**Kick-off: camera quadcopter for an own-label retail range**

A chain of toy and electronics shops wants a ready-to-fly camera quadcopter for beginners. It sells at a fixed shelf price and keeps spares on the shelf, because beginners crash.

**Volume and cost.** 100,000 a year. Ex-works cost aim: 24 dollars with the pack, without camera and handset.

**Flight**
- Carries the chain's 60 g camera for 6 minutes on one charge, drawing about 80 W at most in hover.
- Full thrust at least 1.4 times the weight with camera.
- At most 700 g without camera and guards.
- Dry weather, from lawns and dusty paths. A propeller caught in grass must not overheat anything.

**Size.** At most 550 x 550 mm over the turning propellers and 215 mm high.

**Must fit**
- Pack: 7.4 V, 2,000 mAh, 85 x 35 x 20 mm, XT30 plug, charged outside the craft. Pouches swell with age.
- Camera: a foot 21 mm wide and 1.4 mm thick with a window at its leading end, which goes in from the front. It hangs up to 75 mm below its mount and has a three-pole 2.5 mm plug, 11.5 mm long.
- Handset: 2.4 GHz.
- Clip-on propeller guards come later; leave a place for them.

**Handling**
- A landing at 10 g with the camera, on all feet.
- A thumb pressing 30 N on a light, 20 N on anything that stands open, 0.18 N m on anything turned by hand.
- The owner changes packs without tools, and propellers or legs with simple hand tools.
- Lights on every arm, so that a beginner can see which way the craft points.

**Our means.** Moulding, painting and assembly in house, with a toolroom. Regular suppliers do stamping, die casting, turned and headed parts, gears, springs, extrusions, circuit boards and motors.

# The design

## What the craft must lift and survive

I set the craft out upside down: z = 0 at the propeller caps, z = 193 at the feet.

My mass budget is 585 g, but a piece-by-piece estimate comes nearer 626 g, so I load the structure with that. With the camera it is 0.686 kg, or 6.7 N.

- Hover: 6.7 / 4 = 1.7 N a rotor.
- Landing at 10 g: 67 / 4 = 17 N a foot.
- Energy: 80 W for 0.1 h is 8 Wh. The pack holds 7.4 x 2 = 14.8 Wh.

## Large slow rotors or small fast ones

Ideal hover power is T^1.5 / √(2ρA). At 1.7 N, a 238 mm propeller needs 6.8 W and a 120 mm one 13.5 W.

| Option | Result |
|---|---|
| Brushed motors driving 120 mm propellers directly | Twice the power, about 150 W: the pack is flat after 5.9 minutes |
| Brushless motors driving 238 mm propellers directly | Efficient, but each motor needs six transistors instead of one, 24 against 4; loses on the cost aim |
| **Brushed motors, one gear stage, 238 mm propellers** | About 75 W estimated; one transistor a motor |

The width limit would allow 265 mm propellers with 20 mm between tips. They would save about a tenth of the power, which the pack does not need. I keep 238 mm on a 260 mm square: 22 mm between tips and 498 mm overall.

## Two shells instead of a frame with arms

A centre box with four tubes and four pods needs eight joints and many more pieces. Two shells that meet at z = 57 make the body, arms and pods in two mouldings, with each arm a closed box. Twenty screws, five an arm, hold them together, and two more clamp the door's hinge between them. This also serves the cost aim.

Walls are 1.3 mm. Ribs start at 0.65 mm and bosses are cored, so that the painted face shows fewer sink marks. Each pod tip has a peg socket, and a recess with two windows, for a guard.

## Getting torque to the propeller

A 20 mm motor gives about 8.5 mN m at 29,000 rpm. Teeth of 70 and 11 give 6.36 : 1.

| At one rotor | Needed (estimate) | Available |
|---|---|---|
| Hover, 3,600 rpm | 0.027 N m | 0.03 N m rated |
| Full, 4,600 rpm, 2.7 N | 0.044 N m | 0.05 N m peak |

At module 0.4 the centres are 0.4 x 81 / 2 = 16.2 mm. The tooth force is 0.05 / 0.014 = 3.6 N.

If the shells held the bearings, a bent shell would change the mesh. One moulded frame therefore carries the motor and both 4 x 8 x 3 bearings, 36.4 mm apart from middle to middle. Lift, which I round up to 2.8 N for strength, runs from nut to shaft, shaft head, gear hub, bearing and frame, then into two screws.

A moulded collar with a cross pin drives the propeller. The nut stops on the shaft's steel shoulder, so its preload does not crush the plastic hub.

Raised dots mark the propeller's hand, but dots alone would let an owner fit the wrong one, which flips the craft at take-off. So the collar's key lacks two opposite corners, which the hub's pocket fills, and the other hand is the mirror image. A wrong propeller stands 4.4 mm off its seat, where the nut finds 0.8 mm of thread at most and cannot lock. This costs a second collar moulding.

Each motor turns about 18 W into 10 W at the rotor in hover. The other 8 W is heat, so the pods have open windows and vents. Dry-weather use permits that.

## Legs that hit the ground first

Four separate legs let the owner replace only the broken one. Each plugs into a socket and takes one 2 mm screw. The foot load acts 38.6 mm outside the socket's outer edge and the screw sits 22 mm inside it, so the screw pulls 17 x 38.6 / 22 = 30 N. A bolted-on cover closes the leg's open section.

The feet stand 89 mm below the camera rails, which leaves 14 mm under the tallest camera.

## Pack, door and camera

The bay is 37 x 22 mm clear, so the pouch can swell by a tenth in thickness. The pack slides out at the tail through a hinged door. A quarter-turn knob holds the door: its cam hooks 1.9 mm behind an upright strike, so a push from the pack cannot wedge it open.

The camera's foot slides into two grooves, and a tooth on a sprung tongue enters its window. A bridge in the bay stops the tongue after 2.7 mm and keeps it off the pack.

## Materials and processes

At 100,000 a year every plastic piece is injection moulded, with draft and mostly straight-pull tools.

| Pieces | Material | Why, and what the process asks |
|---|---|---|
| Shells, battery door | ABS, painted | Takes paint; shell windows shut off on the core, so they need no slides |
| Bay, legs, covers, caps, knob | ABS, black | Tough, takes tapping screws; legs part along their curved split |
| Main gear, drive collars, latch cam | Acetal | Slides and runs dry |
| Drive frame | PA6-GF30 | Stiff beside a hot motor |
| Propellers | PP | Bends in a strike |
| Lenses | PC | Clear and tough |
| Pinion | Brass C360 | Turned, then hobbed on its bore |
| Rotor shaft | Steel 23MnB4 | Headed, rolled, ground, drilled |
| Boards | FR4 | Placed and reflowed |

Motors, bearings, connectors, switch, camera socket, pins and screws are catalogue parts.

## Current and wires

The pack gives 10 A in hover and 20 A at most. Each motor takes up to 5 A through a 10 A plug. A blocked motor would draw 19 A, so the board stops all four when one exceeds 8 A for 0.1 s.

The XT30 pair is rated at 15 A. The board therefore ends each burst of full thrust by holding the four motors to 14.5 A together, which leaves 0.45 A for the rest and is still above the 10 A of hover. A steady limit of 15 A would leave about 10.8 x (15 / 20)^(2/3) = 8.9 N, only 1.3 times the weight, so the craft needs its bursts.

Two combs in each arm grip the wires while the shells close, and the motor wires stand 2 mm off the can. The aerial is 31 mm long, a quarter wave at 2.4 GHz. The slide switch carries 0.45 A for the electronics, lights and camera, but no motor current.

## Building and repairing it

1. Build legs, drives, door and bay with its board on the bench.
2. Fit camera socket, switch, lenses, light boards and drives into the belly shell, then door, latch and bay.
3. Plug in the wires, press them into the combs and test.
4. Close the top shell and drive its screws.
5. Fit legs, collars, pins, propellers, nuts and caps. Either collar fits any shaft, and a swapped one takes only the wrong propeller, so check that dotted propellers sit on dotted pods and plain ones on plain pods.

To change a propeller, the owner pulls off the cap and undoes one nut with a 5.5 mm socket. A leg takes one screw.

## Check against the brief

| Target | Verdict |
|---|---|
| 60 g camera, thrust 1.4 x weight | To be tested; estimate 10.8 / 6.7 = 1.6 in a burst |
| 6 minutes, 80 W | To be tested; estimate 75 W, and 80 W uses 54% of the pack |
| 700 g | To be weighed; estimate up to 626 g |
| 550 x 550 x 215 mm | Met: 498 x 498 x 193 |
| Pack, with swelling | Met when new: 35 x 20 in 37 x 22. Swollen by a tenth, it fills all 22 mm: the supplier must state the aged thickness, and the bay must grow if that is more |
| Camera, 75 mm deep | Met: 89 mm; grooves of 21.4 x 1.7 take the foot, a socket 13.2 deep the plug |
| 2.4 GHz handset | To be tested |
| Place for guards | Met: a 4.6 x 9 mm peg socket and two claw windows a pod |
| 10 g landing | To be tested, 17 N a foot |
| 30 N on a light, 0.18 N m on the catch | To be tested |
| 20 N on the open door | To be tested. At the far edge, √(44² + 22²) = 49 mm from the hinge, it puts 20 x 49 / 3.2 = 306 N on the stop; the hinge's two screws must be worked out for that |
| Dusty paths, caught propeller | To be tested; the pods are open. A motor held just under 8 A is never stopped, and heats with 8² x 7.4 / 19 = 25 W, three times hover: the board needs a second, slower limit first |
| Packs without tools, simple repairs | Met: a knob turned by hand; one 5.5 mm nut a propeller, one screw a leg |
| Lights that show which way the craft points | Met: white LEDs on the front arms, red on the rear ones. Four alike would not tell front from rear, so I accept a second board in stock; its red face keeps the two apart |
| 24 dollars | Not costed; served by brushed motors, the two-shell body and catalogue parts. A priced parts list is due before release |

Risks that stay open:
- Open pods let grit reach the gears. A dust run must show the wear; a shield round the mesh, if needed, isn't in the model yet.
- Only unplugging the pack isolates the craft fully: a transistor that fails shorted runs its rotor with the switch off. I must ask the buyer whether a warning to unplug is enough, or the board needs a main cut-off.

A weak spot I do not accept:
- The XT30 pair is rated at 15 A, so 20 A is for short bursts only. A heating test of the pair must set how long full thrust may last, and how long the next burst must wait.

Open points, not yet in the model that follows:
- Burst times and the slower limit for a caught motor: these hold up release, as people could be hurt.

design.py (build123d, millimetres) builds the pieces and their assembly, and ends with product, the parts list, where each made piece names the folder of its shop programs. Its other words: bodies: what moves as one, the first standing still; joins: how the copies of a body hold; joints: a tree, each at 0 in the pose drawn; after: joints that move first; holds_by: the pair that keeps a setting, or hand, or load; stops: copies that meet at the end of a range; couples: gears, screws, belts and cables; cables: drawn only; order: each copy with the way it comes from, and how far; show: about six seconds of the product at work; comes_out: pulls right out; yearly: how many are made in a year; spec: the ratings, loads, sizes and flows of such a product; turn: leaves its place by turning; drives: what moves each axis; tools: tool points with their payload; balances: it walks, flies, swims or balances. Part 1 of 3:

FILE: design.py
"""Camera quadcopter, standing upside down on its propeller caps. Forward is +x; up in flight is -z."""
import functools
import math
from bisect import bisect

from build123d import *


# ---------------------------------------------------------------- layout
# Sizes of an arm are given as (r, s): r along it from the middle of the craft, s across it.
ROTOR_SQUARE = 260
ROTOR_R = ROTOR_SQUARE / math.sqrt(2)
ARMS = {"rear left": 225, "front left": 315, "front right": 45, "rear right": 135}
BLADE_ANGLES = (253, 279, 322, 220)
SEAM_Z = 57
WALL = 1.3
DRAFT = 1
PIN_DRAFT = 0.6
LEAD_IN = 0.4
GATE_LAND = 1.8  # the width of a face that takes a pin gate

# ---------------------------------------------------------------- skin
# Guide rows of half an arm: r of the crest; r and s of the rim; height and fullness of the belly; the same of the top.
SKIN_ROWS = [
    (0, 38.8, 38.8, 27, 2.8, 33, 3.1),  # crown of the top
    (4, 47, 32.5, 27, 2.8, 32.5, 3.0),
    (25, 58, 26, 27, 2.8, 30, 2.6),
    (56, 72, 21.5, 25.5, 2.7, 25, 2.5),
    (87, 91, 17.5, 21, 2.7, 20.5, 2.5),
    (112, 112, 15, 16.5, 2.6, 16.5, 2.6),
    (131, 131, 13, 14, 2.5, 14, 2.5),
    (145, 143, 13, 12, 2.5, 12.5, 2.5),
    (153, 152, 15, 12.5, 2.4, 16.5, 2.5),
    (160, 160, 17.5, 22, 2.5, 28, 2.6),
    (168, 168, 21, 22.5, 3.1, 31, 2.7),
    (177, 176, 23, 22.5, 4.0, 31.5, 2.6),
]
SKIN_FLANK = 1.8
POD_R = 22.5
POD_BELLY_Z, POD_TOP_Z, POD_EDGE_R, POD_RIM_R, WINDOW_R = 77.6, 28, 3, 0.5, 1
POD_VENT_R, POD_VENT_W, POD_VENT_ARC = 10.4, 2.8, 56
POD_HOLE_D, PINION_HOLE_D = 6.4, 6
BELLY_WINDOWS = [[(184.3, 18.7), (193, 15.8), (196, 21), (185.5, 25)], [(170.3, 17), (179.6, 18.8), (179.4, 25), (169, 23)]]
TOP_WINDOWS = [[(184, 15.4), (192.6, 12.4), (197, 20), (186, 24)], [(170.5, 16.6), (178, 17.4), (178, 24), (169, 23)]]
BELLY_SILL_Z, TOP_SILL_Z = 63, 45.5
NECK_SLITS = [((160.5, 12), (154.5, 16.5)), ((157.7, 9.2), (150.5, 15.5)), ((155, 6.4), (146.5, 14.5))]
NECK_SLIT_W, NECK_SILL_Z = 1.8, 51.5
NECK_GROOVE_DEPTH = 0.4  # where it crosses the foot of a screw boss, the innermost slit is a blind groove
ARM_VENTS = [((83, 12), (77.3, 16.7)), ((89.4, 12), (83.7, 16.1)), ((95.6, 12), (90.2, 15.3))]
ARM_VENT_W, ARM_VENT_Z = 2.3, 67.5
VENT_PANEL, VENT_PANEL_DEPTH = [(74, 16.2), (82, 10), (99, 10.4), (99.5, 14.6), (75.5, 18.9)], 0.3
ROOT_SLITS = [((74.5 + 2.9 * k, 17.6 - 0.9 * k), (71.8 + 2.9 * k, 22 - 0.7 * k)) for k in range(4)]
ROOT_SLIT_W, ROOT_SILL_Z = 1.5, 49.6
GUARD_FACE_R, GUARD_HALF, GUARD_BOSS_Z, GUARD_SILL_Z = 17.6, 10, 31.5, 49  # the recess in which a propeller guard lies
GUARD_WINDOW_S, GUARD_WINDOW_Z = (2.9, 8.5), 42.3
GUARD_PEG_R, GUARD_PEG, GUARD_PEG_Z = 196.8, (4.6, 9), GUARD_WINDOW_Z - WALL  # socket for the guard's peg
PIP_D, PIP_H, POD_PIP_R, BLADE_PIP_R = 2.6, 0.6, 170, 18  # a pip pairs each clockwise propeller with its pods

# ---------------------------------------------------------------- screws, bosses and ribs
SCREW_D, PILOT_D, CLEAR_D, BOSS_D = 2, 1.6, 2.3, 4.5
SMALL_D, SMALL_PILOT_D, SMALL_CLEAR_D, SMALL_BOSS_D = 1.7, 1.3, 2, 4
WELLS = [(69.3, 17.5), (69.3, -17.5), (154.3, 7), (154.3, -7), (202.2, 0)]
WELL_D, WELL_BOSS_D, WELL_FLOOR_Z = 4.2, 6.5, 60
SPIGOT_D, SPIGOT_Z, SPIGOT_PLAY = 4, SEAM_Z + 1.2, 0.4
PILOT_FLOORS_Z = (45.5, 45.5, 42.3, 42.3, GUARD_SILL_Z + WALL)  # each boss is cored down to the skin
PILOT_TIPS_D = (1.5, 1.5, 1.3, 1.3, 1.5)  # the deep pilots at the necks taper further, for draft
RIB_T = 0.65
TOP_RIBS = [(58, 41), (95, 46), (125, 49.5)]  # r, and the edge of the rib across the crown
BELLY_RIBS = [(69.3, 6), (108, 10.6), (120, 10.6)]  # r, and the s where each begins
GUSSET_W, LIP_H = 4.4, 2
COMBS = [(69.3, 3.6), (151.5, 2.4)]  # r of each wire comb, and the s of its slots for the motor wires
COMB_T, COMB_HALF, COMB_TIP_Z, WIRE_Z, WIRE_PINCH = 0.9, 6.4, 55.5, 59.2, 0.1
GATE_PAD_D, GATE_PAD_Z = 20, 25.9

# ---------------------------------------------------------------- belly box, door and fittings
BELLY_Z = 101
BOX_HALF, BOX_TAIL_X, BOX_NOSE_X = 28.4, -66, 44.5
BOX_TAIL_R, BOX_CORNER_R, BOX_EDGE_R, BOX_DRAFT = 70, 13, 4.5, 3
BOX_NOSE_R, BOX_NOSE_LEAN, BOX_NOSE_EDGE_R = 150, 11, 2.5
DOOR_CREASE_X, DOOR_SLOPE = -54.5, 6
COVE = [(26.6, 89), (28.4, 84.6), (33.5, 79)]
TAIL_FAIRING_Z = 44
DOOR_X, DOOR_SKIRT_Z, DOOR_HALF, DOOR_SILL_Z, DOOR_TONGUE_HALF, DOOR_GAP = -42.6, 94, 19, 71.5, 8.5, 0.25
HINGE_X, KNUCKLE_D, HINGE_PIN = -64.8, 4, (2, 26)
HINGE_BLOCK, HINGE_LIP_H, TONGUE_T, DOOR_SWING = (5.4, 30, 3.6), 6.5, 5.6, 105
SPINE_RIB_T, SPINE_POCKETS, SPINE_POCKET_Z = 1.2, 3, (62, 94)
HINGE_SCREWS, HINGE_WELL_Z = [(-60.4, -12.8), (-60.4, 12.8)], 54.6
DOOR_STOP_Z = SEAM_Z - (KNUCKLE_D / 2 - (HINGE_BLOCK[0] / 2 - 0.15) * math.cos(math.radians(DOOR_SWING))) / math.sin(math.radians(DOOR_SWING))
LATCH_X, LATCH_DISH_D, LATCH_SEAT_Z, LATCH_PAD_Z = -52.3, 17, 99.9, 98.4
KNOB_D, KNOB_TOP_Z, STEM_D, STEM_FLATS = 9, 104.7, 5, 3.6
RING_CORD, RING_GAP = 1.5, 1.2  # the O-ring that brakes the knob
CAM_T, CAM_REACH, CAM_W, CAM_HUB_D, LATCH_WASHER = 2.2, 14.1, 8, 10, (2, 7, 0.5)
HOOK_R, HOOK_H, HOOK_PLAY, STRIKE_HALF, EDGE_RIB_X = 12.1, 2.1, 0.2, 4.6, -37.2  # the cam's hook and what it catches
CAM_Z = LATCH_PAD_Z - RING_GAP - CAM_T
RAIL_X, RAIL_L, RAIL_Y, RAIL_W, RAIL_TOP_Z, RAIL_LIP_T, RAIL_EDGE_R = -3.2, 20, 10.4, 3.4, 103.8, 1.1, 0.5
RAIL_GROOVE_HALF, RAIL_MOUTH = 10.7, (2, 0.35)  # for a camera foot of 21 x 1.4, which slides in from the nose
CATCH_X, CATCH_D, CATCH_TOP_Z, CATCH_ROOT_X, CATCH_HALF = -20.8, 11, 103.6, 4, 4
CATCH_T, CATCH_TRAVEL = 2.2, 2.7
LABEL_X, LABEL = -35, (10, 39)
DIMPLES = [(-27, -17), (27, 17)]
JACK_AT, JACK_BULGE_D, JACK_NOSE_D = (-13.5, 28.7), 14.6, 5.8
JACK_D, JACK_FLATS, JACK_L, JACK_SLEEVE_H = 8, 6.8, 13, 4  # takes a 2.5 mm plug, 11.5 long
SWITCH_AT, SWITCH_PAD, SWITCH_PAD_Z = (9, 32), (26, 14.5), 90.5
SWITCH_Z, SWITCH_HOLES, SWITCH_TRAVEL, SWITCH_FLANGE_T = 84, 15, 3, 0.5  # SS-12F15
BULGE_ROOT_Z = 75

# ---------------------------------------------------------------- battery, bay and boards
PACK, PACK_X, PACK_PLAY, PACK_TAB = (85, 35, 20), -0.8, 2, (7, 12, 0.4)  # the play lets a pouch swell by a tenth
PACK_PAD, PAD_GAP = (3, 20, 9), 2.1  # foam, squeezed by 30%
BAY_FLOOR_Z, BAY_FLOOR_HALF, BAY_WALL_Z, BAY_WALL_T = 72.5, 27, 85, 1.4
BAY_MOUTH_X, BAY_FLARE, BAY_FLARE_ANGLE = -42.5, 2, 30
BAY_ROOF_Z, BRIDGE_W = BAY_FLOOR_Z + PACK[2] + PACK_PLAY, 6
BAY_HALF, BAY_FRONT_X = (PACK[1] + PACK_PLAY) / 2, PACK_X + PACK[0] / 2 + PAD_GAP
BAY_SCREWS, BAY_SEAT_Z, BAY_TOWER_D = [(x, y) for x in (-35.5, 35.5) for y in (-22, 22)], 89, 6.2
POWER_AT, POWER_BODY, POWER_Z = (-54, 0), (5.2, 10.2), 70.5  # XT30 pair; POWER_Z is where the two meet
POWER_PITCH, POWER_SOCKET_H, POWER_PLUG_H = 5, 9, 10
POWER_HOLES, POWER_FLANGE_W, POWER_FLANGE_T, POWER_SEAT_Z = 16, 6.5, 2, 67
POWER_SCREWS = [(POWER_AT[0], POWER_AT[1] + k * POWER_HOLES / 2) for k in (-1, 1)]
BOARD, BOARD_CORNER_R, BOARD_T, BOARD_Z = (64, 58), 3, 1.2, BAY_FLOOR_Z - 5
BOARD_SCREWS = [(x, y) for x in (-28, 28) for y in (-24, 24)]
MOTOR_SOCKETS = [(-18.5, -23.5), (18.5, -23.5), (18.5, 23.5), (-18.5, 23.5)]
LIGHT_SOCKETS = [(-27.5, -16), (27.5, -16), (27.5, 16), (-27.5, 16)]
SWITCH_SOCKET, CAMERA_SOCKET = (6.5, 25), (-5.5, 25)
POWER_PADS = [(-27.5, 3), (-27.5, -3)]
BAROMETER_AT, AERIAL_AT = (-9, -5.5), (29, 0.5)
FOAM, AERIAL = (7, 7, 4), (1, 31)
VH_PITCH, VH_BODY, PH_PITCH, PH_BODY = 3.96, (7.9, 8.5, 10.9), 2, (5.9, 4.5, 6)  # JST VH and PH headers
VH_PLUG_H, PH_PLUG_H = 16.5, 8

# ---------------------------------------------------------------- lights
LENS_R, LENS, LENS_BASE_Z = 115.7, (49.8, 19), 61
LENS_AXIS_Z, LENS_TILT, LENS_CROWN_R, LENS_SWEEP_R = 65.7, 9, 12, 92
LENS_WALL, LENS_FLUTES, LENS_FLUTE_STEP, LENS_PRISM_PITCH = 1.3, 7, 13, 2.4
LIGHT_SCREWS, LENS_TAB_T, LENS_TAB_W = (87.4, 144), 1.8, 6.4
LIGHT_BOARD, LIGHT_BOARD_R, LIGHT_BOARD_T = (68, 9), 114, 1
LIGHT_PAD_R, LIGHT_PAD_S, LIGHT_WIRE_D = 81.8, 1.8, 0.9

# ---------------------------------------------------------------- legs
SOCKET = [(51, 3.5), (55, 7.4), (64.5, 9.7), (77, 8.7), (83.5, 5.7), (86, 2.5)]
SOCKET_TOP_Z, SOCKET_STEP_R, SOCKET_STEP_Z, SOCKET_FLOOR_Z, SOCKET_WALL, SOCKET_CORNER_R = 88, 77, 84, 76, 1.5, 4.5
LEG_SCREW_R, LEG_PLATE_T, FOOT_Z = 64, 1.4, 193
LEG_WALL, COVER_WALL, LEG_WEB_T, LEG_WEB_Z = 2, 1.5, 1.5, (104, 156)
# Guide rows of a leg: z; r of its inner face, of the split and of its outer face; half widths at the split and at the inner face.
LEG_ROWS = [
    (89, 55.5, 64, 85.2, 9.4, 6.4),
    (102, 68, 72.3, 84.7, 8.2, 6.3),
    (115, 79.3, 82, 91.6, 6.8, 5.7),
    (128, 90.1, 92.4, 100.3, 5.8, 5.0),
    (141, 98.8, 101, 109.2, 5.8, 5.1),
    (154, 106, 108.2, 117.2, 6.5, 5.9),
    (167, 111.7, 113.9, 123, 7.5, 6.9),
    (180, 116.3, 118.5, 127, 8.5, 7.9),
    (193, 119.4, 121.6, 130, 9.6, 9.0),
]
LEG_PARTING_R = LEG_ROWS[0][2] + 0.5
LEG_HOLES_Z, LEG_WELL_D, LEG_WELL_DEPTH, LEG_WELL_FLOOR = (126, 156, 186), 3.6, 2.3, 1
LEG_PILOT_DEPTH = 5.8  # from the seat of the screw's head
DRIVER_HOLE, DRIVER_HOLE_Z = (6.6, 4.4), 97.3  # the lowest hole leads down to the leg's fixing screw
COVER_FOOT_Z = SOCKET_TOP_Z + LEG_PLATE_T + COVER_WALL
LEG_TAB = [(83, 84.4), (92, 82.4)]
LEG_TAB_W = 7

# ---------------------------------------------------------------- drives
MODULE, PINION_TEETH, GEAR_TEETH, SHIFT = 0.4, 11, 70, 0.35
PINION_BACKLASH, GEAR_BACKLASH = 0.03, 0.08
CENTRES = MODULE * (PINION_TEETH + GEAR_TEETH) / 2
MOTOR_R = ROTOR_R - CENTRES
MOTOR_D, MOTOR_FLATS, MOTOR_L, MOTOR_BOSS_D, MOTOR_HOLES, MOTOR_SHAFT_D = 20, 15.5, 30, 6.15, 12.4, 2
MOTOR_TAG_S, MOTOR_TAG_Z, ARMATURE_D = 2.4, 41, 13
MOTOR_WIRE_D, WIRE_STANDOFF = 1.5, 2  # air between the wires and the hot can
DECK_Z, DECK_T, SKIRT_Z = 66, 1.5, 59
EAR_S, EAR_T, EAR_D = 14.6, 1.5, 6.8
BEARING, CRUSH_RIBS = (4, 8, 3), 6  # MR84ZZ
TUBE_D, TUBE_END_Z, TUBE_HEAD_Z = 10.4, 29.6, 69
GEAR_Z, GEAR_W, GEAR_HUB_D, GEAR_HUB_Z = 70.5, 3.5, 7.6, 74.5
GEAR_RIM_R, GEAR_WEB_T, GEAR_GATE_R = 12, 1.4, 4.1
PINION_Z, PINION_W, PINION_LEAD_IN = 70, 4.5, 0.3
SHAFT_D, SHAFT_TIP_Z, SHAFT_NECK_Z, SHAFT_HEAD, SHAFT_THREAD_D = BEARING[0] - 0.01, 6, 12, (6, 1.2), 3
SHAFT_FLAT_X, THREAD_RUN_OUT = 1.6, 0.75
KNURL_D, KNURL_Z, CROSS_HOLE_D, PIN_SEAT_D, HUB_BORE_D = 4.1, 69.5, 1.6, 1.41, 4.05
END_PLAY, CROSS_PIN, CROSS_PIN_Z = 0.3, (1.5, 12), 19.4
COLLAR_D, COLLAR_Z, COLLAR_WAIST_Z, KEY = 16.4, 27, 22, (10, 7)
KEY_CORNER, KEY_CORNER_PLAY = (3.2, 2), 0.2  # where the corners begin that tell the two hands apart

# ---------------------------------------------------------------- propellers
PROP_R, HUB_D, HUB_Z, HUB_WEB_Z = 119, 16.6, (SHAFT_NECK_Z, 21.4), 17
# Guide rows of a blade: radius; offset and height of the leading edge; the same of the trailing edge; thickness.
BLADE_ROWS = [
    (5, 4.3, 15.0, -4.3, 19.0, 3.0),
    (14, 5.6, 14.4, -6.6, 20.0, 2.8),
    (23, 8.2, 13.7, -13.0, 23.0, 2.2),
    (32, 11.0, 13.2, -18.2, 24.8, 1.9),
    (41, 10.4, 13.1, -16.2, 23.0, 1.8),
    (54, 9.6, 13.0, -14.3, 21.3, 1.7),
    (70, 8.6, 13.0, -12.0, 19.2, 1.5),
    (87, 7.5, 13.0, -9.5, 17.4, 1.3),
    (104, 6.4, 13.0, -7.1, 16.0, 1.2),
    (121, 5.3, 13.0, -4.7, 14.9, 1.1),
]
BLADE_EDGE_T, BLADE_CAMBER, BLADE_TIP_R = 0.8, 0.05, 4
CAP_PROFILE = [(0, 0), (2.7, 1), (4.8, 5), (7.2, HUB_Z[0])]
CAP_WALL, CLAW_Y, CLAW_T, CLAW_W, CLAW_BARB, CLAW_RETURN, CLAW_HEAD = 1.2, 6.25, 1.05, 3, 0.4, 55, 1.8  # the cap's two claws
NUT_FLATS, NUT_HEX_H, NUT_RING_D, NUT_H, NUT_FLANGE = 5.5, 3.2, 5.2, 4.6, (8, 0.8)  # M3 flange nut with nylon insert

UP = (Align.CENTER, Align.CENTER, Align.MIN)


# ================================================================ helpers
def slope(degrees):
    return math.tan(math.radians(degrees))


def on_arm(angle, r=0.0, s=0.0, z=0.0):
    return Rot(0, 0, angle) * Pos(r, s, z)


def four_arms():
    return Locations(*(Rot(0, 0, angle) for angle in ARMS.values()))


def both_sides(half):
    """The closed outline of which half is given."""
    return [*((r, -s) for r, s in half), *reversed(half)]


def facing_top(z):
    return Plane((0, 0, z), x_dir=(1, 0, 0), z_dir=(0, 0, -1))


def post(d, tip_z, root_z, at=(0, 0), draft=PIN_DRAFT):
    """A boss or core pin that is d across at its tip and grows toward its root."""
    length = abs(root_z - tip_z)
    plane = Plane((*at, tip_z), z_dir=(0, 0, root_z - tip_z))
    return Solid.make_cone(d / 2, d / 2 + length * slope(draft), length, plane)


def spigot(d, tip_z, root_z, at=(0, 0)):
    """A boss with a chamfered tip."""
    neck_z = tip_z + math.copysign(LEAD_IN, root_z - tip_z)
    return post(d - 2 * LEAD_IN, tip_z, neck_z, at, 45) + post(d, neck_z, root_z, at)


def lead_in(d, mouth_z, way, at=(0, 0)):
    """The countersink of a bore that runs from its mouth up (1) or down (-1)."""
    return post(d - LEAD_IN, mouth_z + way * 1.5 * LEAD_IN, mouth_z, at, 45)


def pilot(mouth_z, floor_z, at, tip_d=PILOT_D - 0.1):
    """The core pin for a 2 mm tapping screw."""
    return Solid.make_cone(PILOT_D / 2 + 0.02, tip_d / 2, abs(floor_z - mouth_z), Plane((*at, mouth_z), z_dir=(0, 0, floor_z - mouth_z)))


def pip(at, face_z):
    """A low, round dot on a face that looks toward -z."""
    return post(PIP_D - 2 * PIP_H, face_z - PIP_H, face_z + PIP_H, at, 30)


def tapered(sketch, root_z, tip_z, draft=DRAFT):
    """A block on a sketch, which narrows from its root to its tip."""
    with BuildPart() as body:
        extrude(sketch, amount=abs(tip_z - root_z), taper=draft)
        if tip_z < root_z:
            mirror(about=Plane.XY, mode=Mode.REPLACE)
    return body.part.translate((0, 0, root_z))


def prism(outline, root_z, tip_z, inset=0.0, draft=DRAFT):
    with BuildSketch() as plan:
        Polygon(*outline, align=None)
        if inset:
            offset(amount=-inset, kind=Kind.INTERSECTION)
    return tapered(plan.sketch, root_z, tip_z, draft)


def rounded_prism(outline, root_z, tip_z, inset, corner_r, angle=DRAFT, sharp_x=None):
    with BuildPart() as body:
        with BuildSketch(Plane.XY.offset(root_z)) as plan:
            Polygon(*outline, align=None)
            offset(amount=-inset, kind=Kind.INTERSECTION)
            fillet([corner for corner in plan.vertices() if sharp_x is None or abs(corner.X - sharp_x) > 2], corner_r - inset)
        extrude(amount=tip_z - root_z, dir=(0, 0, 1))
        if angle:
            draft(body.faces().sort_by(Axis.Z)[1:-1], Plane((0, 0, root_z), z_dir=(0, 0, tip_z - root_z)), angle)
    return body.part


def block(x0, x1, y0, y1, root_z, tip_z, draft=DRAFT):
    return prism([(x0, y0), (x1, y0), (x1, y1), (x0, y1)], root_z, tip_z, draft=draft)


def slit(a, b, width, root_z, tip_z):
    """The blade of steel that forms a vent from a to b."""
    a, b = Vector(a), Vector(b)
    with BuildSketch() as plan:
        SlotCenterPoint((a + b) / 2, b, width)
    return tapered(plan.sketch, root_z, tip_z, PIN_DRAFT)


def rib(r, s0, s1, tip_z, root_z, thickness=RIB_T):
    half = thickness / 2 + abs(root_z - tip_z) * slope(PIN_DRAFT)
    return block(r - half, r + half, s0, s1, root_z, tip_z, PIN_DRAFT)


def mirrored(*shapes):
    return [*shapes, *(shape.mirror(Plane.XZ) for shape in shapes)]


def blend(rows, t):
    """The row at t on the smooth curve that the rows guide; the first and the last row only set its end slopes."""
    k = min(max(int(t), 0), len(rows) - 4)
    u = t - k
    weights = ((1 - u) ** 3, 3 * u**3 - 6 * u * u + 4, -3 * u**3 + 3 * u * u + 3 * u + 1, u**3)
    return [sum(w * v for w, v in zip(weights, column)) / 6 for column in zip(*rows[k : k + 4])]


def stations(rows, steps):
    """Close, even sections from the first row to the last."""
    ends = [[2 * a - b for a, b in zip(rows[i], rows[j])] for i, j in ((0, 1), (-1, -2))]
    return [blend([ends[0], *rows, ends[1]], k / steps) for k in range((len(rows) - 1) * steps + 1)]


def row_at(rows, first):
    k = min(max(bisect([row[0] for row in rows], first), 1), len(rows) - 1)
    u = (first - rows[k - 1][0]) / (rows[k][0] - rows[k - 1][0])
    return [a + (b - a) * u for a, b in zip(rows[k - 1], rows[k])]


# ================================================================ skin
@functools.cache
def skin_guide():
    """The rows, led on round the pod and mirrored at the waist."""
    step = math.pi / 8
    radius = 3 * POD_R / (2 + math.cos(step))
    pod = [(ROTOR_R - 1.5 + 0.75 * k, ROTOR_R + radius * math.sin(k * step), radius * math.cos(k * step), *SKIN_ROWS[-1][3:]) for k in range(6)]
    crest, r, s, *rest = SKIN_ROWS[1]
    return [(-crest, s, r, *rest), *SKIN_ROWS, *pod]


def skin_point(side, t, angle):
    """The point of section t that lies at that angle from the crest toward the rim."""
    crest, r, s, *halves = blend(skin_guide(), t)
    height, fullness = halves[:2] if side > 0 else halves[2:]
    across, up, reach = abs(math.sin(angle)), abs(math.cos(angle)), 1.0
    for _ in range(8):
        reach /= ((reach * across) ** fullness + (reach * up) ** SKIN_FLANK) ** (2 / (fullness + SKIN_FLANK))
    out = reach * math.sin(angle)
    return Vector(crest + (r - crest) * out, s * out, SEAM_Z + side * height * reach * math.cos(angle))


def rim_half_width(r):
    rim = [blend(skin_guide(), k / 8)[1:3] for k in range(8 * len(SKIN_ROWS))]
    return row_at(rim, r)[1]


@functools.cache
def skin(side, wall=0.0):
    """The X-shaped body on one side of the seam (1 the belly, -1 the top), or the room inside a wall of it."""
    count, around, nudge = 3 * (len(skin_guide()) - 3), 14, 0.01
    sections = []
    for i in range(count + 1):
        section = []
        for j in range(around + 1):
            t, angle = i / 3, j / around * math.pi / 2
            along = skin_point(side, t + nudge, angle) - skin_point(side, t - nudge, angle)
            across = skin_point(side, t, angle + nudge) - skin_point(side, t, angle - nudge) if j else Vector(0, 1, 0)
            x, y, z = skin_point(side, t, angle) - along.cross(across).normalized() * side * wall
            if i == 0:
                x = y = (x + y) / 2 if j else 0
            section.append((x, 0 if j == 0 or i == count else y, SEAM_Z if j == around else z))
        sections.append(section)
    eighth = Face.make_surface_from_array_of_points(sections, tol=0.02, min_deg=3, max_deg=3)
    faces = [face.rotate(Axis.Z, angle) for face in mirrored(eighth) for angle in ARMS.values()]
    rim = [edge for face in faces for edge in face.edges() if abs((edge @ 0.5).Z - SEAM_Z) < 1e-4]
    flat_z = (POD_BELLY_Z if side > 0 else POD_TOP_Z) - side * wall
    with BuildPart() as body:
        add(Solid(Shell([*faces, Face(Wire(rim))])))
        with Locations(*(on_arm(angle, ROTOR_R - 5, 0, flat_z + side * 5) for angle in ARMS.values())):
            Box(70, 60, 10, mode=Mode.SUBTRACT)
        if side > 0:
            fillet([edge for edge in body.edges() if abs((edge @ 0.5).Z - flat_z) < 1e-3 and edge.length > POD_R], POD_EDGE_R - wall)
    return body.part


def box_plan(wall):
    with BuildSketch() as plan:
        with BuildLine():
            half, radius = BOX_HALF - wall, BOX_TAIL_R - wall
            corner_x = BOX_TAIL_X + BOX_TAIL_R - math.sqrt(radius**2 - half**2)
            Polyline((corner_x, -half), (60, -half), (60, half), (corner_x, half))
            ThreePointArc((corner_x, half), (BOX_TAIL_X + wall, 0), (corner_x, -half))
        make_face()
        fillet(plan.vertices().group_by(Axis.X)[0], BOX_CORNER_R - wall)
    return plan.sketch


@functools.cache
def belly_box(wall=0.0):
    """The battery box, with its round tail, which falls away behind the latch, and its sloping nose."""
    top_z = BELLY_Z - wall
    with BuildPart() as box:
        with BuildSketch(Plane.XY.offset(SEAM_Z)):
            add(box_plan(wall))
        extrude(amount=top_z - SEAM_Z)
        draft(box.faces().sort_by(Axis.Z)[1:-1], Plane.XY.offset(SEAM_Z), BOX_DRAFT)
        with BuildSketch(Plane.XZ) as side:
            Polygon((-80, SEAM_Z), (70, SEAM_Z), (70, top_z), (DOOR_CREASE_X, top_z), (-80, top_z - (80 + DOOR_CREASE_X) * slope(DOOR_SLOPE)), align=None)
            fillet(side.vertices().sort_by(Axis.X)[2], 25 - wall)
        extrude(amount=40, both=True, mode=Mode.INTERSECT)
        fillet([edge for edge in box.edges() if edge.bounding_box().min.Z > top_z - 2 and edge.center().X < 55 and (abs(edge.center().Y) > 1 or edge.center().X < -60)], BOX_EDGE_R - wall)
        nose_r = BOX_NOSE_R - wall
        add(post(2 * nose_r, BELLY_Z + 1, SEAM_Z - 1, (BOX_NOSE_X - BOX_NOSE_R, 0), BOX_NOSE_LEAN).rotate(Axis((BOX_NOSE_X - BOX_NOSE_R, 0, 0), (0, 0, 1)), 180), mode=Mode.INTERSECT)
        fillet([edge for edge in box.faces().sort_by(Axis.X)[-1].edges() if edge.center().Z > SEAM_Z + 1], BOX_NOSE_EDGE_R - wall)
    return box.part


def door_outline(gap):
    """All of the box's tail that is door, grown by the gap."""
    with BuildPart() as outline:
        add(block(-80, DOOR_X + gap, -40, 40, 110, DOOR_SKIRT_Z - gap, 0))
        with BuildSketch(Plane.YZ.offset(-80)):
            Polygon(*[(y, z) for z, y in both_sides([(SEAM_Z - 5, DOOR_TONGUE_HALF + gap - 0.2), (DOOR_SILL_Z - gap, DOOR_TONGUE_HALF + gap + 0.3), (DOOR_SILL_Z - gap, DOOR_HALF + gap), (DOOR_SKIRT_Z + 1, DOOR_HALF + gap + 0.5)])][::-1], align=None)
        extrude(amount=26)
    return outline.part


def hinge_bore():
    """The seats of the hinge pin, half in each shell."""
    with BuildPart() as bore:
        with Locations((HINGE_X, 0, SEAM_Z)):
            Cylinder(HINGE_PIN[0] / 2 + 0.04, HINGE_PIN[1] + 0.6, rotation=(90, 0, 0))
    return bore.part


def hinge_pad(side):
    """The inner part of the hinge's seat, with the bosses of the two screws that clamp it."""
    root_z = BELLY_Z if side > 0 else TAIL_FAIRING_Z - 4
    grow = abs(root_z - SEAM_Z) * slope(PIN_DRAFT)
    with BuildPart() as pad:
        add(block(HINGE_X - 5, HINGE_X + HINGE_BLOCK[0] / 2 + grow, -HINGE_BLOCK[1] / 2 - grow, HINGE_BLOCK[1] / 2 + grow, root_z, SEAM_Z, PIN_DRAFT))
        add([post(WELL_BOSS_D, SEAM_Z, root_z, at) for at in HINGE_SCREWS])
        if side > 0:
            add([post(PILOT_D - 0.15, SEAM_Z + 9, SEAM_Z, at) for at in HINGE_SCREWS], mode=Mode.SUBTRACT)
    return pad.part


def hinge_blocks(side):
    """The ears that hold the pin; the top shell's is deeper, as it also stops the door."""
    x0, x1, half = HINGE_X - HINGE_BLOCK[0] / 2, HINGE_X + HINGE_BLOCK[0] / 2, HINGE_BLOCK[1] / 2
    outline = both_sides([(x0, DOOR_TONGUE_HALF + 1), (x0 + 1.2, half), (x1, half)])
    return prism(outline, SEAM_Z, SEAM_Z + (HINGE_BLOCK[2] if side > 0 else -HINGE_LIP_H), draft=3)


def hinge_beam():
    """The rib that carries the door's stop to the two nearest shell screws."""
    x, y, _ = on_arm(ARMS["rear right"], *WELLS[0]).position
    return block(x - 1, x + 1, 1.2 - y, y - 1.2, 38, SEAM_Z - 0.3, PIN_DRAFT)


# ================================================================ belly shell
def socket_prism(root_z, tip_z, inset, angle=DRAFT):
    """A block on the outline of a leg's socket, which keeps its corners only on the leg's parting."""
    return rounded_prism(both_sides(SOCKET), root_z, tip_z, inset, SOCKET_CORNER_R, angle, LEG_PARTING_R)


def leg_socket():
    with BuildPart() as socket:
        add(socket_prism(SOCKET_FLOOR_Z + 0.5, SOCKET_TOP_Z, -0.2))
        add(block(SOCKET_STEP_R - 0.3, 95, -15, 15, SOCKET_TOP_Z + 1, SOCKET_STEP_Z, 3), mode=Mode.SUBTRACT)
        add(block(82, 95, -LEG_TAB_W / 2 - 0.5, LEG_TAB_W / 2 + 0.5, SOCKET_STEP_Z + 1, SOCKET_STEP_Z - 1.2), mode=Mode.SUBTRACT)
    return socket.part


def belly_arm_openings():
    """What the cavity's steel forms in one arm: windows, vents, wells and the pocket for the leg."""
    roof = POD_BELLY_Z + 2
    with BuildPart() as steel:
        with BuildSketch(Plane.XY.offset(roof)):
            with Locations((ROTOR_R, 0)):
                Circle(POD_HOLE_D / 2)
            with Locations((MOTOR_R, 0)):
                Circle(PINION_HOLE_D / 2)
            for angle in (0, 108, -108):
                arc = Edge.make_circle(POD_VENT_R, Plane((ROTOR_R, 0, 0)), angle - POD_VENT_ARC / 2, angle + POD_VENT_ARC / 2)
                SlotArc(arc, POD_VENT_W)
        extrude(amount=-4)
        add(mirrored(*(rounded_prism(outline, roof, BELLY_SILL_Z, -0.15, WINDOW_R) for outline in BELLY_WINDOWS)))
        add(mirrored(*(slit(a, b, ARM_VENT_W, roof, ARM_VENT_Z) for a, b in ARM_VENTS)))
        add([post(WELL_D, WELL_FLOOR_Z, roof + 2, at) for at in WELLS])
        add([post(CLEAR_D, SEAM_Z + 0.5, WELL_FLOOR_Z + 1, at) for at in WELLS])
        add(socket_prism(SOCKET_TOP_Z + 1, SOCKET_FLOOR_Z, SOCKET_WALL))
        add(post(BOSS_D, SOCKET_TOP_Z, SOCKET_FLOOR_Z, (LEG_SCREW_R, 0)), mode=Mode.SUBTRACT)
        add(post(PILOT_D - 0.15, SOCKET_TOP_Z - 8, SOCKET_TOP_Z, (LEG_SCREW_R, 0)))
    return steel.part


def vent_panels():
    """The two sunk panels of an arm, which follow the skin."""
    with BuildPart() as panel:
        add(prism(VENT_PANEL, 82, 62))
        add(skin(1, VENT_PANEL_DEPTH).rotate(Axis.Z, 45), mode=Mode.SUBTRACT)
    return mirrored(panel.part)


def catch_slot():
    """The U-shaped slot that frees the camera catch's tongue."""
    with BuildPart() as slot:
        with BuildSketch(Plane.XY.offset(BELLY_Z + 1)):
            for grow, mode in ((1, Mode.ADD), (0, Mode.SUBTRACT)):
                with Locations((CATCH_X, 0)):
                    Circle(CATCH_D / 2 + 0.2 + grow, mode=mode)
                    Rectangle(CATCH_ROOT_X - CATCH_X, 2 * (CATCH_HALF + grow), align=(Align.MIN, Align.CENTER), mode=mode)
        extrude(amount=-3)
    return slot.part


def camera_rail():
    """Solid; the core forms the groove under its lip."""
    with BuildPart() as rail:
        add(block(RAIL_X - RAIL_L / 2, RAIL_X + RAIL_L / 2, RAIL_Y - RAIL_W / 2, RAIL_Y + RAIL_W / 2, BELLY_Z, RAIL_TOP_Z))
        fillet(rail.edges().group_by(Axis.Z)[-1], RAIL_EDGE_R)
    return rail.part


def rail_groove():
    """The core's blade under a rail's lip: it leaves a stop at the rear, and runs out through the front with a flared mouth."""
    rear_x, front_x, inner_y, lip_z = RAIL_X - RAIL_L / 2 + 1.2, RAIL_X + RAIL_L / 2, RAIL_Y - RAIL_W / 2 - 0.4, RAIL_TOP_Z - RAIL_LIP_T
    (length, flare), back_y = RAIL_MOUTH, RAIL_GROOVE_HALF + 0.2
    with BuildPart() as blade:
        add(prism([(rear_x, inner_y), (front_x + 0.6, inner_y), (front_x + 0.6, back_y + 1.3 * flare), (front_x - length, back_y), (rear_x, back_y)], BELLY_Z - 2, RAIL_TOP_Z, draft=3))
        with BuildSketch(Plane.XZ):
            Polygon((rear_x - 1, lip_z), (front_x - length, lip_z), (front_x + length, lip_z + 2 * flare), (front_x + length, RAIL_TOP_Z + 1), (rear_x - 1, RAIL_TOP_Z + 1), align=None)
        extrude(amount=15, both=True, mode=Mode.SUBTRACT)
    return blade.part


def catch_button(wall):
    with BuildPart() as button:
        with Locations((CATCH_X, 0, BELLY_Z - wall)):
            Cone(CATCH_D / 2 - 0.7 * wall, CATCH_D / 2 - 1.3 - 0.7 * wall, CATCH_TOP_Z - BELLY_Z, align=UP)
        fillet(button.edges().group_by(Axis.Z)[-1], 1.8 - wall)
    return button.part


def side_bulges(wall):
    """The bulges on the box's side for the camera socket and for the switch."""
    with BuildPart() as bulges:
        with BuildSketch(Plane.XY.offset(BULGE_ROOT_Z)):
            with Locations((JACK_AT[0], JACK_AT[1] - 6)):
                SlotCenterToCenter(12, JACK_BULGE_D - 2 * wall, rotation=90)
        extrude(amount=BELLY_Z - wall - BULGE_ROOT_Z, taper=1.5)
        if not wall:
            fillet(bulges.edges().group_by(Axis.Z)[-1], 1)
        with BuildSketch(Plane.XY.offset(BULGE_ROOT_Z - 1)):
            with Locations((SWITCH_AT[0], SWITCH_AT[1] - 4)):
                RectangleRounded(SWITCH_PAD[0] - 2 * wall, SWITCH_PAD[1] + 8 - 2 * wall, 4 - wall)
        extrude(amount=SWITCH_PAD_Z - wall - BULGE_ROOT_Z + 1, taper=2)
    return bulges.part


@functools.cache
def belly_form():
    """The outside of the belly shell, as the cavity forms it."""
    with BuildPart() as form:
        add(skin(1))
        with four_arms():
            add(vent_panels(), mode=Mode.SUBTRACT)
        with BuildPart(mode=Mode.PRIVATE) as box:
            add(belly_box())
            with BuildSketch(Plane.YZ):
                with BuildLine():
                    ThreePointArc(*COVE)
                    Polyline(COVE[-1], (COVE[-1][0], 77), (24, 77), (24, COVE[0][1]), COVE[0])
                make_face()
                mirror(about=Plane.YZ)
            extrude(amount=38, both=True)
            add([side_bulges(0), hinge_blocks(1)])
            # camera rails, and the catch with its ramp, whose tooth springs into a window in the nose of the camera's foot
            add([*mirrored(camera_rail()), catch_button(0)])
            with BuildSketch(Plane.XZ):
                Polygon((-12, BELLY_Z), (1, BELLY_Z), (-12, BELLY_Z + 1), align=None)
            extrude(amount=CATCH_HALF - 0.6, both=True)
            with Locations((LABEL_X, 0, BELLY_Z - 0.2)):
                Box(*LABEL, 1, align=UP, mode=Mode.SUBTRACT)
            with Locations(*((x, y, BELLY_Z - 0.3) for x, y in DIMPLES)):
                Cylinder(1.2, 1, align=UP, mode=Mode.SUBTRACT)
        add([box.part, *(leg_socket().rotate(Axis.Z, angle) for angle in ARMS.values())])
        with four_arms():
            add(belly_arm_openings(), mode=Mode.SUBTRACT)
        fillet([edge for face in form.faces().filter_by(Plane.XY) if abs(face.center().Z - POD_BELLY_Z) < 1e-3 for wire in face.inner_wires() for edge in wire.edges()], POD_RIM_R)
        switch_slot = block(SWITCH_AT[0] - 3.6, SWITCH_AT[0] + 3.6, SWITCH_AT[1] - 2, SWITCH_AT[1] + 2, SWITCH_PAD_Z + 1, SWITCH_PAD_Z - 2)
        add([catch_slot(), switch_slot, post(JACK_NOSE_D + 0.3, BELLY_Z - 2, BELLY_Z + 1, JACK_AT), door_outline(DOOR_GAP)], mode=Mode.SUBTRACT)
        add([post(WELL_D, SEAM_Z + 10.3, DOOR_SILL_Z, at) for at in HINGE_SCREWS], mode=Mode.SUBTRACT)  # cores out the hinge's bosses
    return form.part


def wire_slot(r, s, width, floor_z):
    """A slot in a comb, with a funnel; it is a little narrower than what is pressed into it."""
    half = (width - WIRE_PINCH) / 2
    with BuildPart() as slot:
        with BuildSketch(Plane.YZ.offset(r)):
            Polygon(*((s + y, z) for z, y in both_sides([(COMB_TIP_Z, half + LEAD_IN), (COMB_TIP_Z + 1, half + 0.03), (floor_z, half)])), align=None)
        extrude(amount=2, both=True)
    return slot.part


def wire_combs():
    """Two combs hold an arm's wires along its middle, clear of the rims and bosses, while the shells are closed."""
    with BuildPart() as combs:
        for r, s in COMBS:
            add(rib(r, -COMB_HALF, COMB_HALF, SEAM_Z + 1.3, 80, COMB_T + 0.05))
            add(block(r - COMB_T / 2 - 0.02, r + COMB_T / 2 + 0.02, -s - 2.2, s + 2.2, SEAM_Z + 1.5, COMB_TIP_Z, PIN_DRAFT))
            add([wire_slot(r, k * s, MOTOR_WIRE_D, WIRE_Z + 1) for k in (-1, 1)], mode=Mode.SUBTRACT)
        add(wire_slot(COMBS[0][0], 0, 2 * LIGHT_WIRE_D, WIRE_Z + 0.5), mode=Mode.SUBTRACT)
    return combs.part


def belly_arm_bosses():
    """What stands inside one arm of the belly shell."""
    with BuildPart() as bosses:
        add([post(WELL_BOSS_D, SEAM_Z + 0.2, 82, at) for at in WELLS])
        add(socket_prism(86, SOCKET_FLOOR_Z - 1.5, -0.1))
        add(mirrored(*(rib(r, s, 28, SEAM_Z + 1.5, 84) for r, s in BELLY_RIBS)))
        add(mirrored(post(BOSS_D, SKIRT_Z + EAR_T, 80, (MOTOR_R, EAR_S))))
        add([wire_combs(), *(post(SMALL_BOSS_D, LENS_BASE_Z + LENS_TAB_T, 80, (r, 0)) for r in LIGHT_SCREWS)])
        add([post(SPIGOT_D + SPIGOT_PLAY, SPIGOT_Z, SEAM_Z, at) + lead_in(SPIGOT_D + SPIGOT_PLAY, SEAM_Z + 0.2, 1, at) for at in WELLS], mode=Mode.SUBTRACT)
        add(mirrored(pilot(SKIRT_Z + EAR_T, 71, (MOTOR_R, EAR_S))), mode=Mode.SUBTRACT)
        add([post(SMALL_PILOT_D - 0.1, floor_z, LENS_BASE_Z + LENS_TAB_T, (r, 0), 0.4) for r, floor_z in zip(LIGHT_SCREWS, (75.5, 68))], mode=Mode.SUBTRACT)
    return bosses.part


@functools.cache
def belly_inside():
    arm = belly_arm_bosses()
    return [arm.rotate(Axis.Z, angle) for angle in ARMS.values()]


def comb_tips():
    """The teeth of the combs, which reach over the seam."""
    with BuildPart() as tips:
        add(belly_inside())
        split(bisect_by=Plane.XY.offset(SEAM_Z), keep=Keep.BOTTOM)
    return tips.part


def pack_rib():
    """The pack lies on two of these in flight. A ramp leads it in, and a gap takes the bay's bridge."""
    roof_z, gap = BELLY_Z - WALL, BRIDGE_W / 2 + 0.6
    with BuildPart() as runner:
        with BuildSketch(Plane.XZ):
            Polygon((-41, roof_z + 0.5), (-32, BAY_ROOF_Z), (CATCH_X - gap, BAY_ROOF_Z), (CATCH_X - gap + 0.1, roof_z - 2), (CATCH_X + gap - 0.1, roof_z - 2), (CATCH_X + gap, BAY_ROOF_Z + 1), (CATCH_X + gap + 2, BAY_ROOF_Z), (40, BAY_ROOF_Z), (40.1, roof_z + 0.5), align=None)
        extrude(amount=20, both=True)
        add(block(-45, 45, 14, 14.9, BELLY_Z, BAY_ROOF_Z - 1, PIN_DRAFT), mode=Mode.INTERSECT)
    return runner.part


def strike():
    """The cam's hook turns in behind this, square to the door's swing; a tie and a rib across the roof stiffen the edge."""
    foot_z = CAM_Z + CAM_T + HOOK_PLAY
    with BuildPart() as catch:
        add(post(2 * (HOOK_R - HOOK_PLAY), foot_z, BELLY_Z, (LATCH_X, 0)))
        add(block(DOOR_X + DOOR_GAP, 0, -STRIKE_HALF - 0.5, STRIKE_HALF, BELLY_Z, foot_z, PIN_DRAFT), mode=Mode.INTERSECT)
        add(block(DOOR_X + DOOR_GAP + 0.1, EDGE_RIB_X, -STRIKE_HALF - 1, -STRIKE_HALF, BELLY_Z, foot_z, PIN_DRAFT))
        add(rib(EDGE_RIB_X, -BOX_HALF, BOX_HALF, BAY_ROOF_Z + 1.2, BELLY_Z, 0.8))
    return catch.part


def jack_body(grow, root_z, tip_z, draft):
    with BuildSketch() as plan:
        Circle(JACK_D / 2 + grow)
        Rectangle(JACK_D + 1, JACK_FLATS + 2 * grow, mode=Mode.INTERSECT)
    return tapered(plan.sketch, root_z, tip_z, draft)


def belly_box_bosses():
    """Posts for the bay and the switch, the jack's sleeve, ribs on the battery, the latch's strike, and the spring of the camera catch."""
    switch_screws = [(SWITCH_AT[0] + k * SWITCH_HOLES / 2, SWITCH_AT[1]) for k in (-1, 1)]
    sleeve_z = BELLY_Z - WALL - JACK_SLEEVE_H
    with BuildPart() as bosses:
        add([post(SPIGOT_D, BAY_SEAT_Z, BELLY_Z, at) for at in BAY_SCREWS])
        add([block(x - 0.45, x + 0.45, y, y + math.copysign(6, y), BELLY_Z, BAY_SEAT_Z + 1, PIN_DRAFT) for x, y in BAY_SCREWS])
        add([post(SMALL_BOSS_D, SWITCH_Z, SWITCH_PAD_Z, at) for at in switch_screws])
        add(post(JACK_D + 4.4, sleeve_z, BELLY_Z, JACK_AT))
        add([*mirrored(pack_rib()), strike()])
        add(block(CATCH_X + CATCH_D / 2 - 0.5, CATCH_ROOT_X + 8, 0.1 - CATCH_HALF, CATCH_HALF - 0.1, BELLY_Z, BELLY_Z - CATCH_T))
        add([pilot(BAY_SEAT_Z, BELLY_Z - WALL - 0.3, at) for at in BAY_SCREWS], mode=Mode.SUBTRACT)
        add([post(SMALL_PILOT_D, SWITCH_PAD_Z, SWITCH_Z, at) for at in switch_screws], mode=Mode.SUBTRACT)
        add([Pos(*JACK_AT) * jack_body(0.12, sleeve_z, BELLY_Z + 1, PIN_DRAFT), lead_in(JACK_D + 0.2, sleeve_z, 1, JACK_AT)], mode=Mode.SUBTRACT)
    return bosses.part


def lens_outline(grow, top_z, base_z=LENS_BASE_Z):
    with BuildPart() as outline:
        with BuildSketch(Plane.XY.offset(base_z)):
            with Locations((LENS_R, 0)):
                SlotOverall(LENS[0] + 2 * grow, LENS[1] + 2 * grow)
        extrude(amount=top_z - base_z, taper=DRAFT)
    return outline.part


@functools.cache
def belly_room():
    """The inside of the belly shell, as the core forms it."""
    with BuildPart() as room:
        add(skin(1, WALL))
        with BuildPart(mode=Mode.PRIVATE) as box:
            add([belly_box(WALL), side_bulges(WALL)])
            add([*mirrored(rail_groove()), catch_button(WALL)])
        add([box.part, *(lens_outline(0.15, 80).rotate(Axis.Z, angle) for angle in ARMS.values())])
        add([belly_box_bosses(), hinge_pad(1), *belly_inside()], mode=Mode.SUBTRACT)
    return room.part


def make_belly_shell():
    with BuildPart() as shell:
        add(belly_form())
        add([belly_room(), hinge_bore()], mode=Mode.SUBTRACT)
        add(comb_tips())
    return shell.part


# ================================================================ top shell
def tail_fairing(wall):
    with BuildPart() as fairing:
        with BuildSketch(facing_top(SEAM_Z)):
            add(box_plan(wall))
            split(bisect_by=Plane.YZ.offset(-20 - wall), keep=Keep.BOTTOM)
        extrude(amount=SEAM_Z - TAIL_FAIRING_Z - wall, taper=10)
        fillet(fairing.faces().sort_by(Axis.Z)[0].edges(), 8 - wall)
    return fairing.part


def guard_drum():
    """The upright face of the guard's recess is part of this drum about the rotor's axis."""
    return post(2 * GUARD_FACE_R - 0.5, GUARD_BOSS_Z, SEAM_Z - 1, (ROTOR_R, 0), DRAFT)


def guard_boss():
    with BuildPart() as boss:
        add(guard_drum())
        add(block(ROTOR_R + 5, ROTOR_R + 30, -GUARD_HALF, GUARD_HALF, GUARD_SILL_Z - 1, GUARD_BOSS_Z - 1), mode=Mode.INTERSECT)
    return boss.part


def guard_socket():
    """Inside the shell: the walls and floor of the peg's socket, and of the recess, with two windows for the guard's claws."""
    (length, width), (near, far) = GUARD_PEG, GUARD_WINDOW_S
    with BuildPart() as socket:
        add(block(ROTOR_R + 12, ROTOR_R + 30, -GUARD_HALF - WALL, GUARD_HALF + WALL, POD_TOP_Z, GUARD_SILL_Z + WALL, PIN_DRAFT))
        add(post(2 * (GUARD_FACE_R - WALL) - 0.6, POD_TOP_Z, SEAM_Z, (ROTOR_R, 0), DRAFT), mode=Mode.SUBTRACT)
        add(block(GUARD_PEG_R - length / 2 - WALL, ROTOR_R + GUARD_FACE_R, -width / 2 - WALL, width / 2 + WALL, POD_TOP_Z, GUARD_WINDOW_Z, PIN_DRAFT))
        window = post(2 * GUARD_FACE_R + 0.4, GUARD_WINDOW_Z, SEAM_Z, (ROTOR_R, 0), 3) & block(ROTOR_R, ROTOR_R + 30, near - 0.1, far + 0.1, SEAM_Z - 5, GUARD_WINDOW_Z - 1)
        add(mirrored(window), mode=Mode.SUBTRACT)
    return socket.part

def neck_slits(root_z):
    """The blades for the slits on both sides of a neck; they leave the screw bosses behind them whole."""
    at, outward = skin(-1).rotate(Axis.Z, 45).find_intersection_points(Axis((*WELLS[2], 0), (0, 0, 1)))[0]
    with BuildPart() as foot:
        add(post(SPIGOT_D + WALL, root_z, SEAM_Z, WELLS[2]))
        split(bisect_by=Plane(at, z_dir=-outward).offset(NECK_GROOVE_DEPTH))
    with BuildPart() as blades:
        add([slit(a, b, NECK_SLIT_W, root_z, NECK_SILL_Z) for a, b in NECK_SLITS])
        add(foot.part, mode=Mode.SUBTRACT)
    return mirrored(*blades.solids())


def top_arm_openings():
    """What the cavity's steel forms in one arm: windows, slits, the shaft's hole and the guard's socket."""
    roof = POD_TOP_Z - 1
    with BuildPart() as steel:
        add(block(ROTOR_R + 10, ROTOR_R + 30, -GUARD_HALF, GUARD_HALF, GUARD_BOSS_Z + 1, GUARD_SILL_Z))
        add(guard_drum(), mode=Mode.SUBTRACT)
        add(mirrored(*(prism(outline, roof, TOP_SILL_Z, -0.15) for outline in TOP_WINDOWS)))
        add(neck_slits(roof + 3))
        add(mirrored(*(slit(a, b, ROOT_SLIT_W, roof + 10, ROOT_SILL_Z) for a, b in ROOT_SLITS)))
        add(post(7, POD_TOP_Z + 2, roof, (ROTOR_R, 0)))
        add(block(GUARD_PEG_R - GUARD_PEG[0] / 2, GUARD_PEG_R + GUARD_PEG[0] / 2, -GUARD_PEG[1] / 2, GUARD_PEG[1] / 2, roof, GUARD_PEG_Z, PIN_DRAFT))
    return steel.part


def knuckle_trough():
    half = DOOR_TONGUE_HALF + DOOR_GAP
    return block(HINGE_X - 8, HINGE_X + 6, -half, half, SEAM_Z + 1, DOOR_STOP_Z)


@functools.cache
def top_form():
    """The outside of the top shell, as the cavity forms it."""
    with BuildPart() as form:
        add(skin(-1))
        add([tail_fairing(0), hinge_blocks(-1), *(guard_boss().rotate(Axis.Z, angle) for angle in ARMS.values())])
        add([pip((POD_PIP_R, 0), POD_TOP_Z).rotate(Axis.Z, angle) for angle in list(ARMS.values())[1::2]])
        with four_arms():
            add(top_arm_openings(), mode=Mode.SUBTRACT)
        add([post(WELL_D, HINGE_WELL_Z, TAIL_FAIRING_Z - 2, at) + post(CLEAR_D, SEAM_Z, HINGE_WELL_Z, at) for at in HINGE_SCREWS], mode=Mode.SUBTRACT)
    return form.part


def top_arm_bosses():
    """What stands inside one arm of the top shell: screw bosses, low ribs, gussets with locating lips, the ring round the bearing tube, and the guard socket's walls."""
    ring_z = POD_TOP_Z + WALL + 3
    with BuildPart() as bosses:
        add([spigot(SPIGOT_D, SPIGOT_Z, 36, at) for at in WELLS])
        for r, edge_z in TOP_RIBS:
            lip = rim_half_width(r) - WALL - 0.5
            add([rib(r, -32, 32, edge_z, 26), *mirrored(rib(r, lip - GUSSET_W / 2, 32, SEAM_Z - 0.3, 30, RIB_T + 0.03))])
            with BuildSketch(Plane.YZ.offset(r)):
                Polygon((lip - 1.9, SEAM_Z - 0.5), (lip, SEAM_Z - 0.5), (lip, SEAM_Z + LIP_H - 1), (lip - 0.7, SEAM_Z + LIP_H), (lip - 1.85, SEAM_Z + LIP_H), align=None)
                mirror(about=Plane.YZ)
            extrude(amount=RIB_T / 2, both=True)
        add(post(TUBE_D + 2.7, ring_z, POD_TOP_Z, (ROTOR_R, 0)))
        add([post(TUBE_D + 0.35, POD_TOP_Z, ring_z, (ROTOR_R, 0), 2), lead_in(TUBE_D + 0.65, ring_z, -1, (ROTOR_R, 0))], mode=Mode.SUBTRACT)
        add(guard_socket())
        add([pilot(SPIGOT_Z, floor_z, at, tip_d) for at, floor_z, tip_d in zip(WELLS, PILOT_FLOORS_Z, PILOT_TIPS_D)], mode=Mode.SUBTRACT)
    return bosses.part


@functools.cache
def top_inside():
    arm = top_arm_bosses()
    return [arm.rotate(Axis.Z, angle) for angle in ARMS.values()]


def top_lips():
    """The tips of the bosses and the lips, which reach over the seam."""
    with BuildPart() as lips:
        add(top_inside())
        split(bisect_by=Plane.XY.offset(SEAM_Z))
    return lips.part


@functools.cache
def top_room():
    """The inside of the top shell, as the core forms it."""
    with BuildPart() as room:
        add(skin(-1, WALL))
        add(tail_fairing(WALL))
        add([*top_inside(), hinge_pad(-1), hinge_beam(), post(GATE_PAD_D, GATE_PAD_Z, GATE_PAD_Z - 3, draft=45)], mode=Mode.SUBTRACT)
    return room.part


def make_top_shell():
    with BuildPart() as shell:
        add(top_form())
        add([top_room(), knuckle_trough(), hinge_bore()], mode=Mode.SUBTRACT)
        add(top_lips())
    return shell.part


# ================================================================ battery door and latch
def latch_dish():
    return Solid.make_cone(KNOB_D / 2 + 1.5, LATCH_DISH_D / 2, BELLY_Z - LATCH_SEAT_Z, Plane((LATCH_X, 0, LATCH_SEAT_Z)))


def latch_pad():
    """The pad under the knob's dish, with a stop at each end of the cam's quarter turn."""
    near, far, face, back = CAM_HUB_D / 2 + 0.4, CAM_HUB_D / 2 + 3.4, -CAM_W / 2, -CAM_W / 2 - 4
    with BuildPart() as pad:
        add(post(LATCH_DISH_D - 1, LATCH_PAD_Z, BELLY_Z - 1.1, (LATCH_X, 0), 25))
        for x0, x1, y0, y1 in ((near, far, back, face), (back, face, near, far)):
            add(block(LATCH_X + x0, LATCH_X + x1, y0, y1, BELLY_Z - WALL + 0.15, CAM_Z + 0.3, PIN_DRAFT))
    return pad.part


def knuckle_core(way):
    """Half of the bore in which the door turns on its pin."""
    return Location(Plane((HINGE_X, 0, SEAM_Z), z_dir=(0, way, 0))) * post(HINGE_PIN[0] + 0.12, 0, 50)


def door_rib():
    """Stiffens the door's corner and keeps the battery forward."""
    front_x, foot_z, step_z = PACK_X - PACK[0] / 2 - 0.05, BAY_FLOOR_Z + 1, BAY_FLOOR_Z + 15
    with BuildPart() as gusset:
        with BuildSketch(Plane.XZ):
            Polygon((-70, foot_z), (-60.5, foot_z), (-57, step_z), (front_x - 0.2, step_z), (front_x, BELLY_Z), (-70, BELLY_Z), align=None)
        extrude(amount=-DOOR_HALF)
        add(block(-72, 0, 15, 16.4, BELLY_Z, BAY_FLOOR_Z, PIN_DRAFT), mode=Mode.INTERSECT)
        add(belly_box(WALL / 2), mode=Mode.INTERSECT)
    return gusset.part


def door_spine():
    """The knuckle, whose outer face is the stop, and the thick strip that carries it."""
    out_x, in_x, back_x, half = HINGE_X - KNUCKLE_D / 2, HINGE_X + KNUCKLE_D / 2, BOX_TAIL_X + TONGUE_T, DOOR_TONGUE_HALF + 0.15
    with BuildPart() as spine:
        with BuildSketch(Plane.XZ):
            with BuildLine():
                ThreePointArc((out_x, SEAM_Z), (HINGE_X, SEAM_Z - KNUCKLE_D / 2), (in_x, SEAM_Z))
                Polyline((in_x, SEAM_Z), (back_x, SEAM_Z + 2), (back_x + 0.45, BELLY_Z), (out_x + 0.5, BELLY_Z), (out_x, SEAM_Z))
            make_face()
        extrude(amount=half, both=True)
        with BuildPart(mode=Mode.SUBTRACT):  # above the knuckle, it ends in the middle of the door's wall
            with BuildSketch(Plane.XZ):
                Polygon((out_x - 1, SEAM_Z + 2.3), (HINGE_X + 0.2, SEAM_Z + 6), (-55, SEAM_Z + 6), (-55, BELLY_Z + 1), (out_x - 1, BELLY_Z + 1), align=None)
            extrude(amount=half + 1, both=True)
            add(belly_box(WALL / 2), mode=Mode.SUBTRACT)
        add(block(-75, -55, -half, half, BELLY_Z, SEAM_Z - KNUCKLE_D, PIN_DRAFT), mode=Mode.INTERSECT)
    return spine.part


def spine_pockets(end_x):
    """The blades of the slide that cores the spine out to the wall and leaves four ribs."""
    low, high = SPINE_POCKET_Z
    pitch = (2 * DOOR_TONGUE_HALF - SPINE_RIB_T) / SPINE_POCKETS
    with BuildPart() as blades:
        with BuildSketch(Plane.YZ.offset(BOX_TAIL_X + 1)):
            with Locations((0, (low + high) / 2)), GridLocations(pitch, 1, SPINE_POCKETS, 1):
                Rectangle(pitch - SPINE_RIB_T, high - low)
        extrude(amount=end_x - BOX_TAIL_X - 1, taper=-PIN_DRAFT)
        add(belly_box(WALL + 0.2), mode=Mode.INTERSECT)
    return blades.part


def make_battery_door():
    with BuildPart() as door:
        add(belly_box())
        add(door_outline(0), mode=Mode.INTERSECT)
        add(belly_box(WALL), mode=Mode.SUBTRACT)
        add(door_spine())
        add(spine_pockets(BOX_TAIL_X + TONGUE_T + 1), mode=Mode.SUBTRACT)
        add(latch_pad())
        add(mirrored(door_rib()))
        add(latch_dish(), mode=Mode.SUBTRACT)
        with Locations((LATCH_X, 0, LATCH_SEAT_Z)):
            Cylinder(STEM_D / 2 + 0.1, 8, mode=Mode.SUBTRACT)
        add([knuckle_core(1), knuckle_core(-1)], mode=Mode.SUBTRACT)
    return door.part
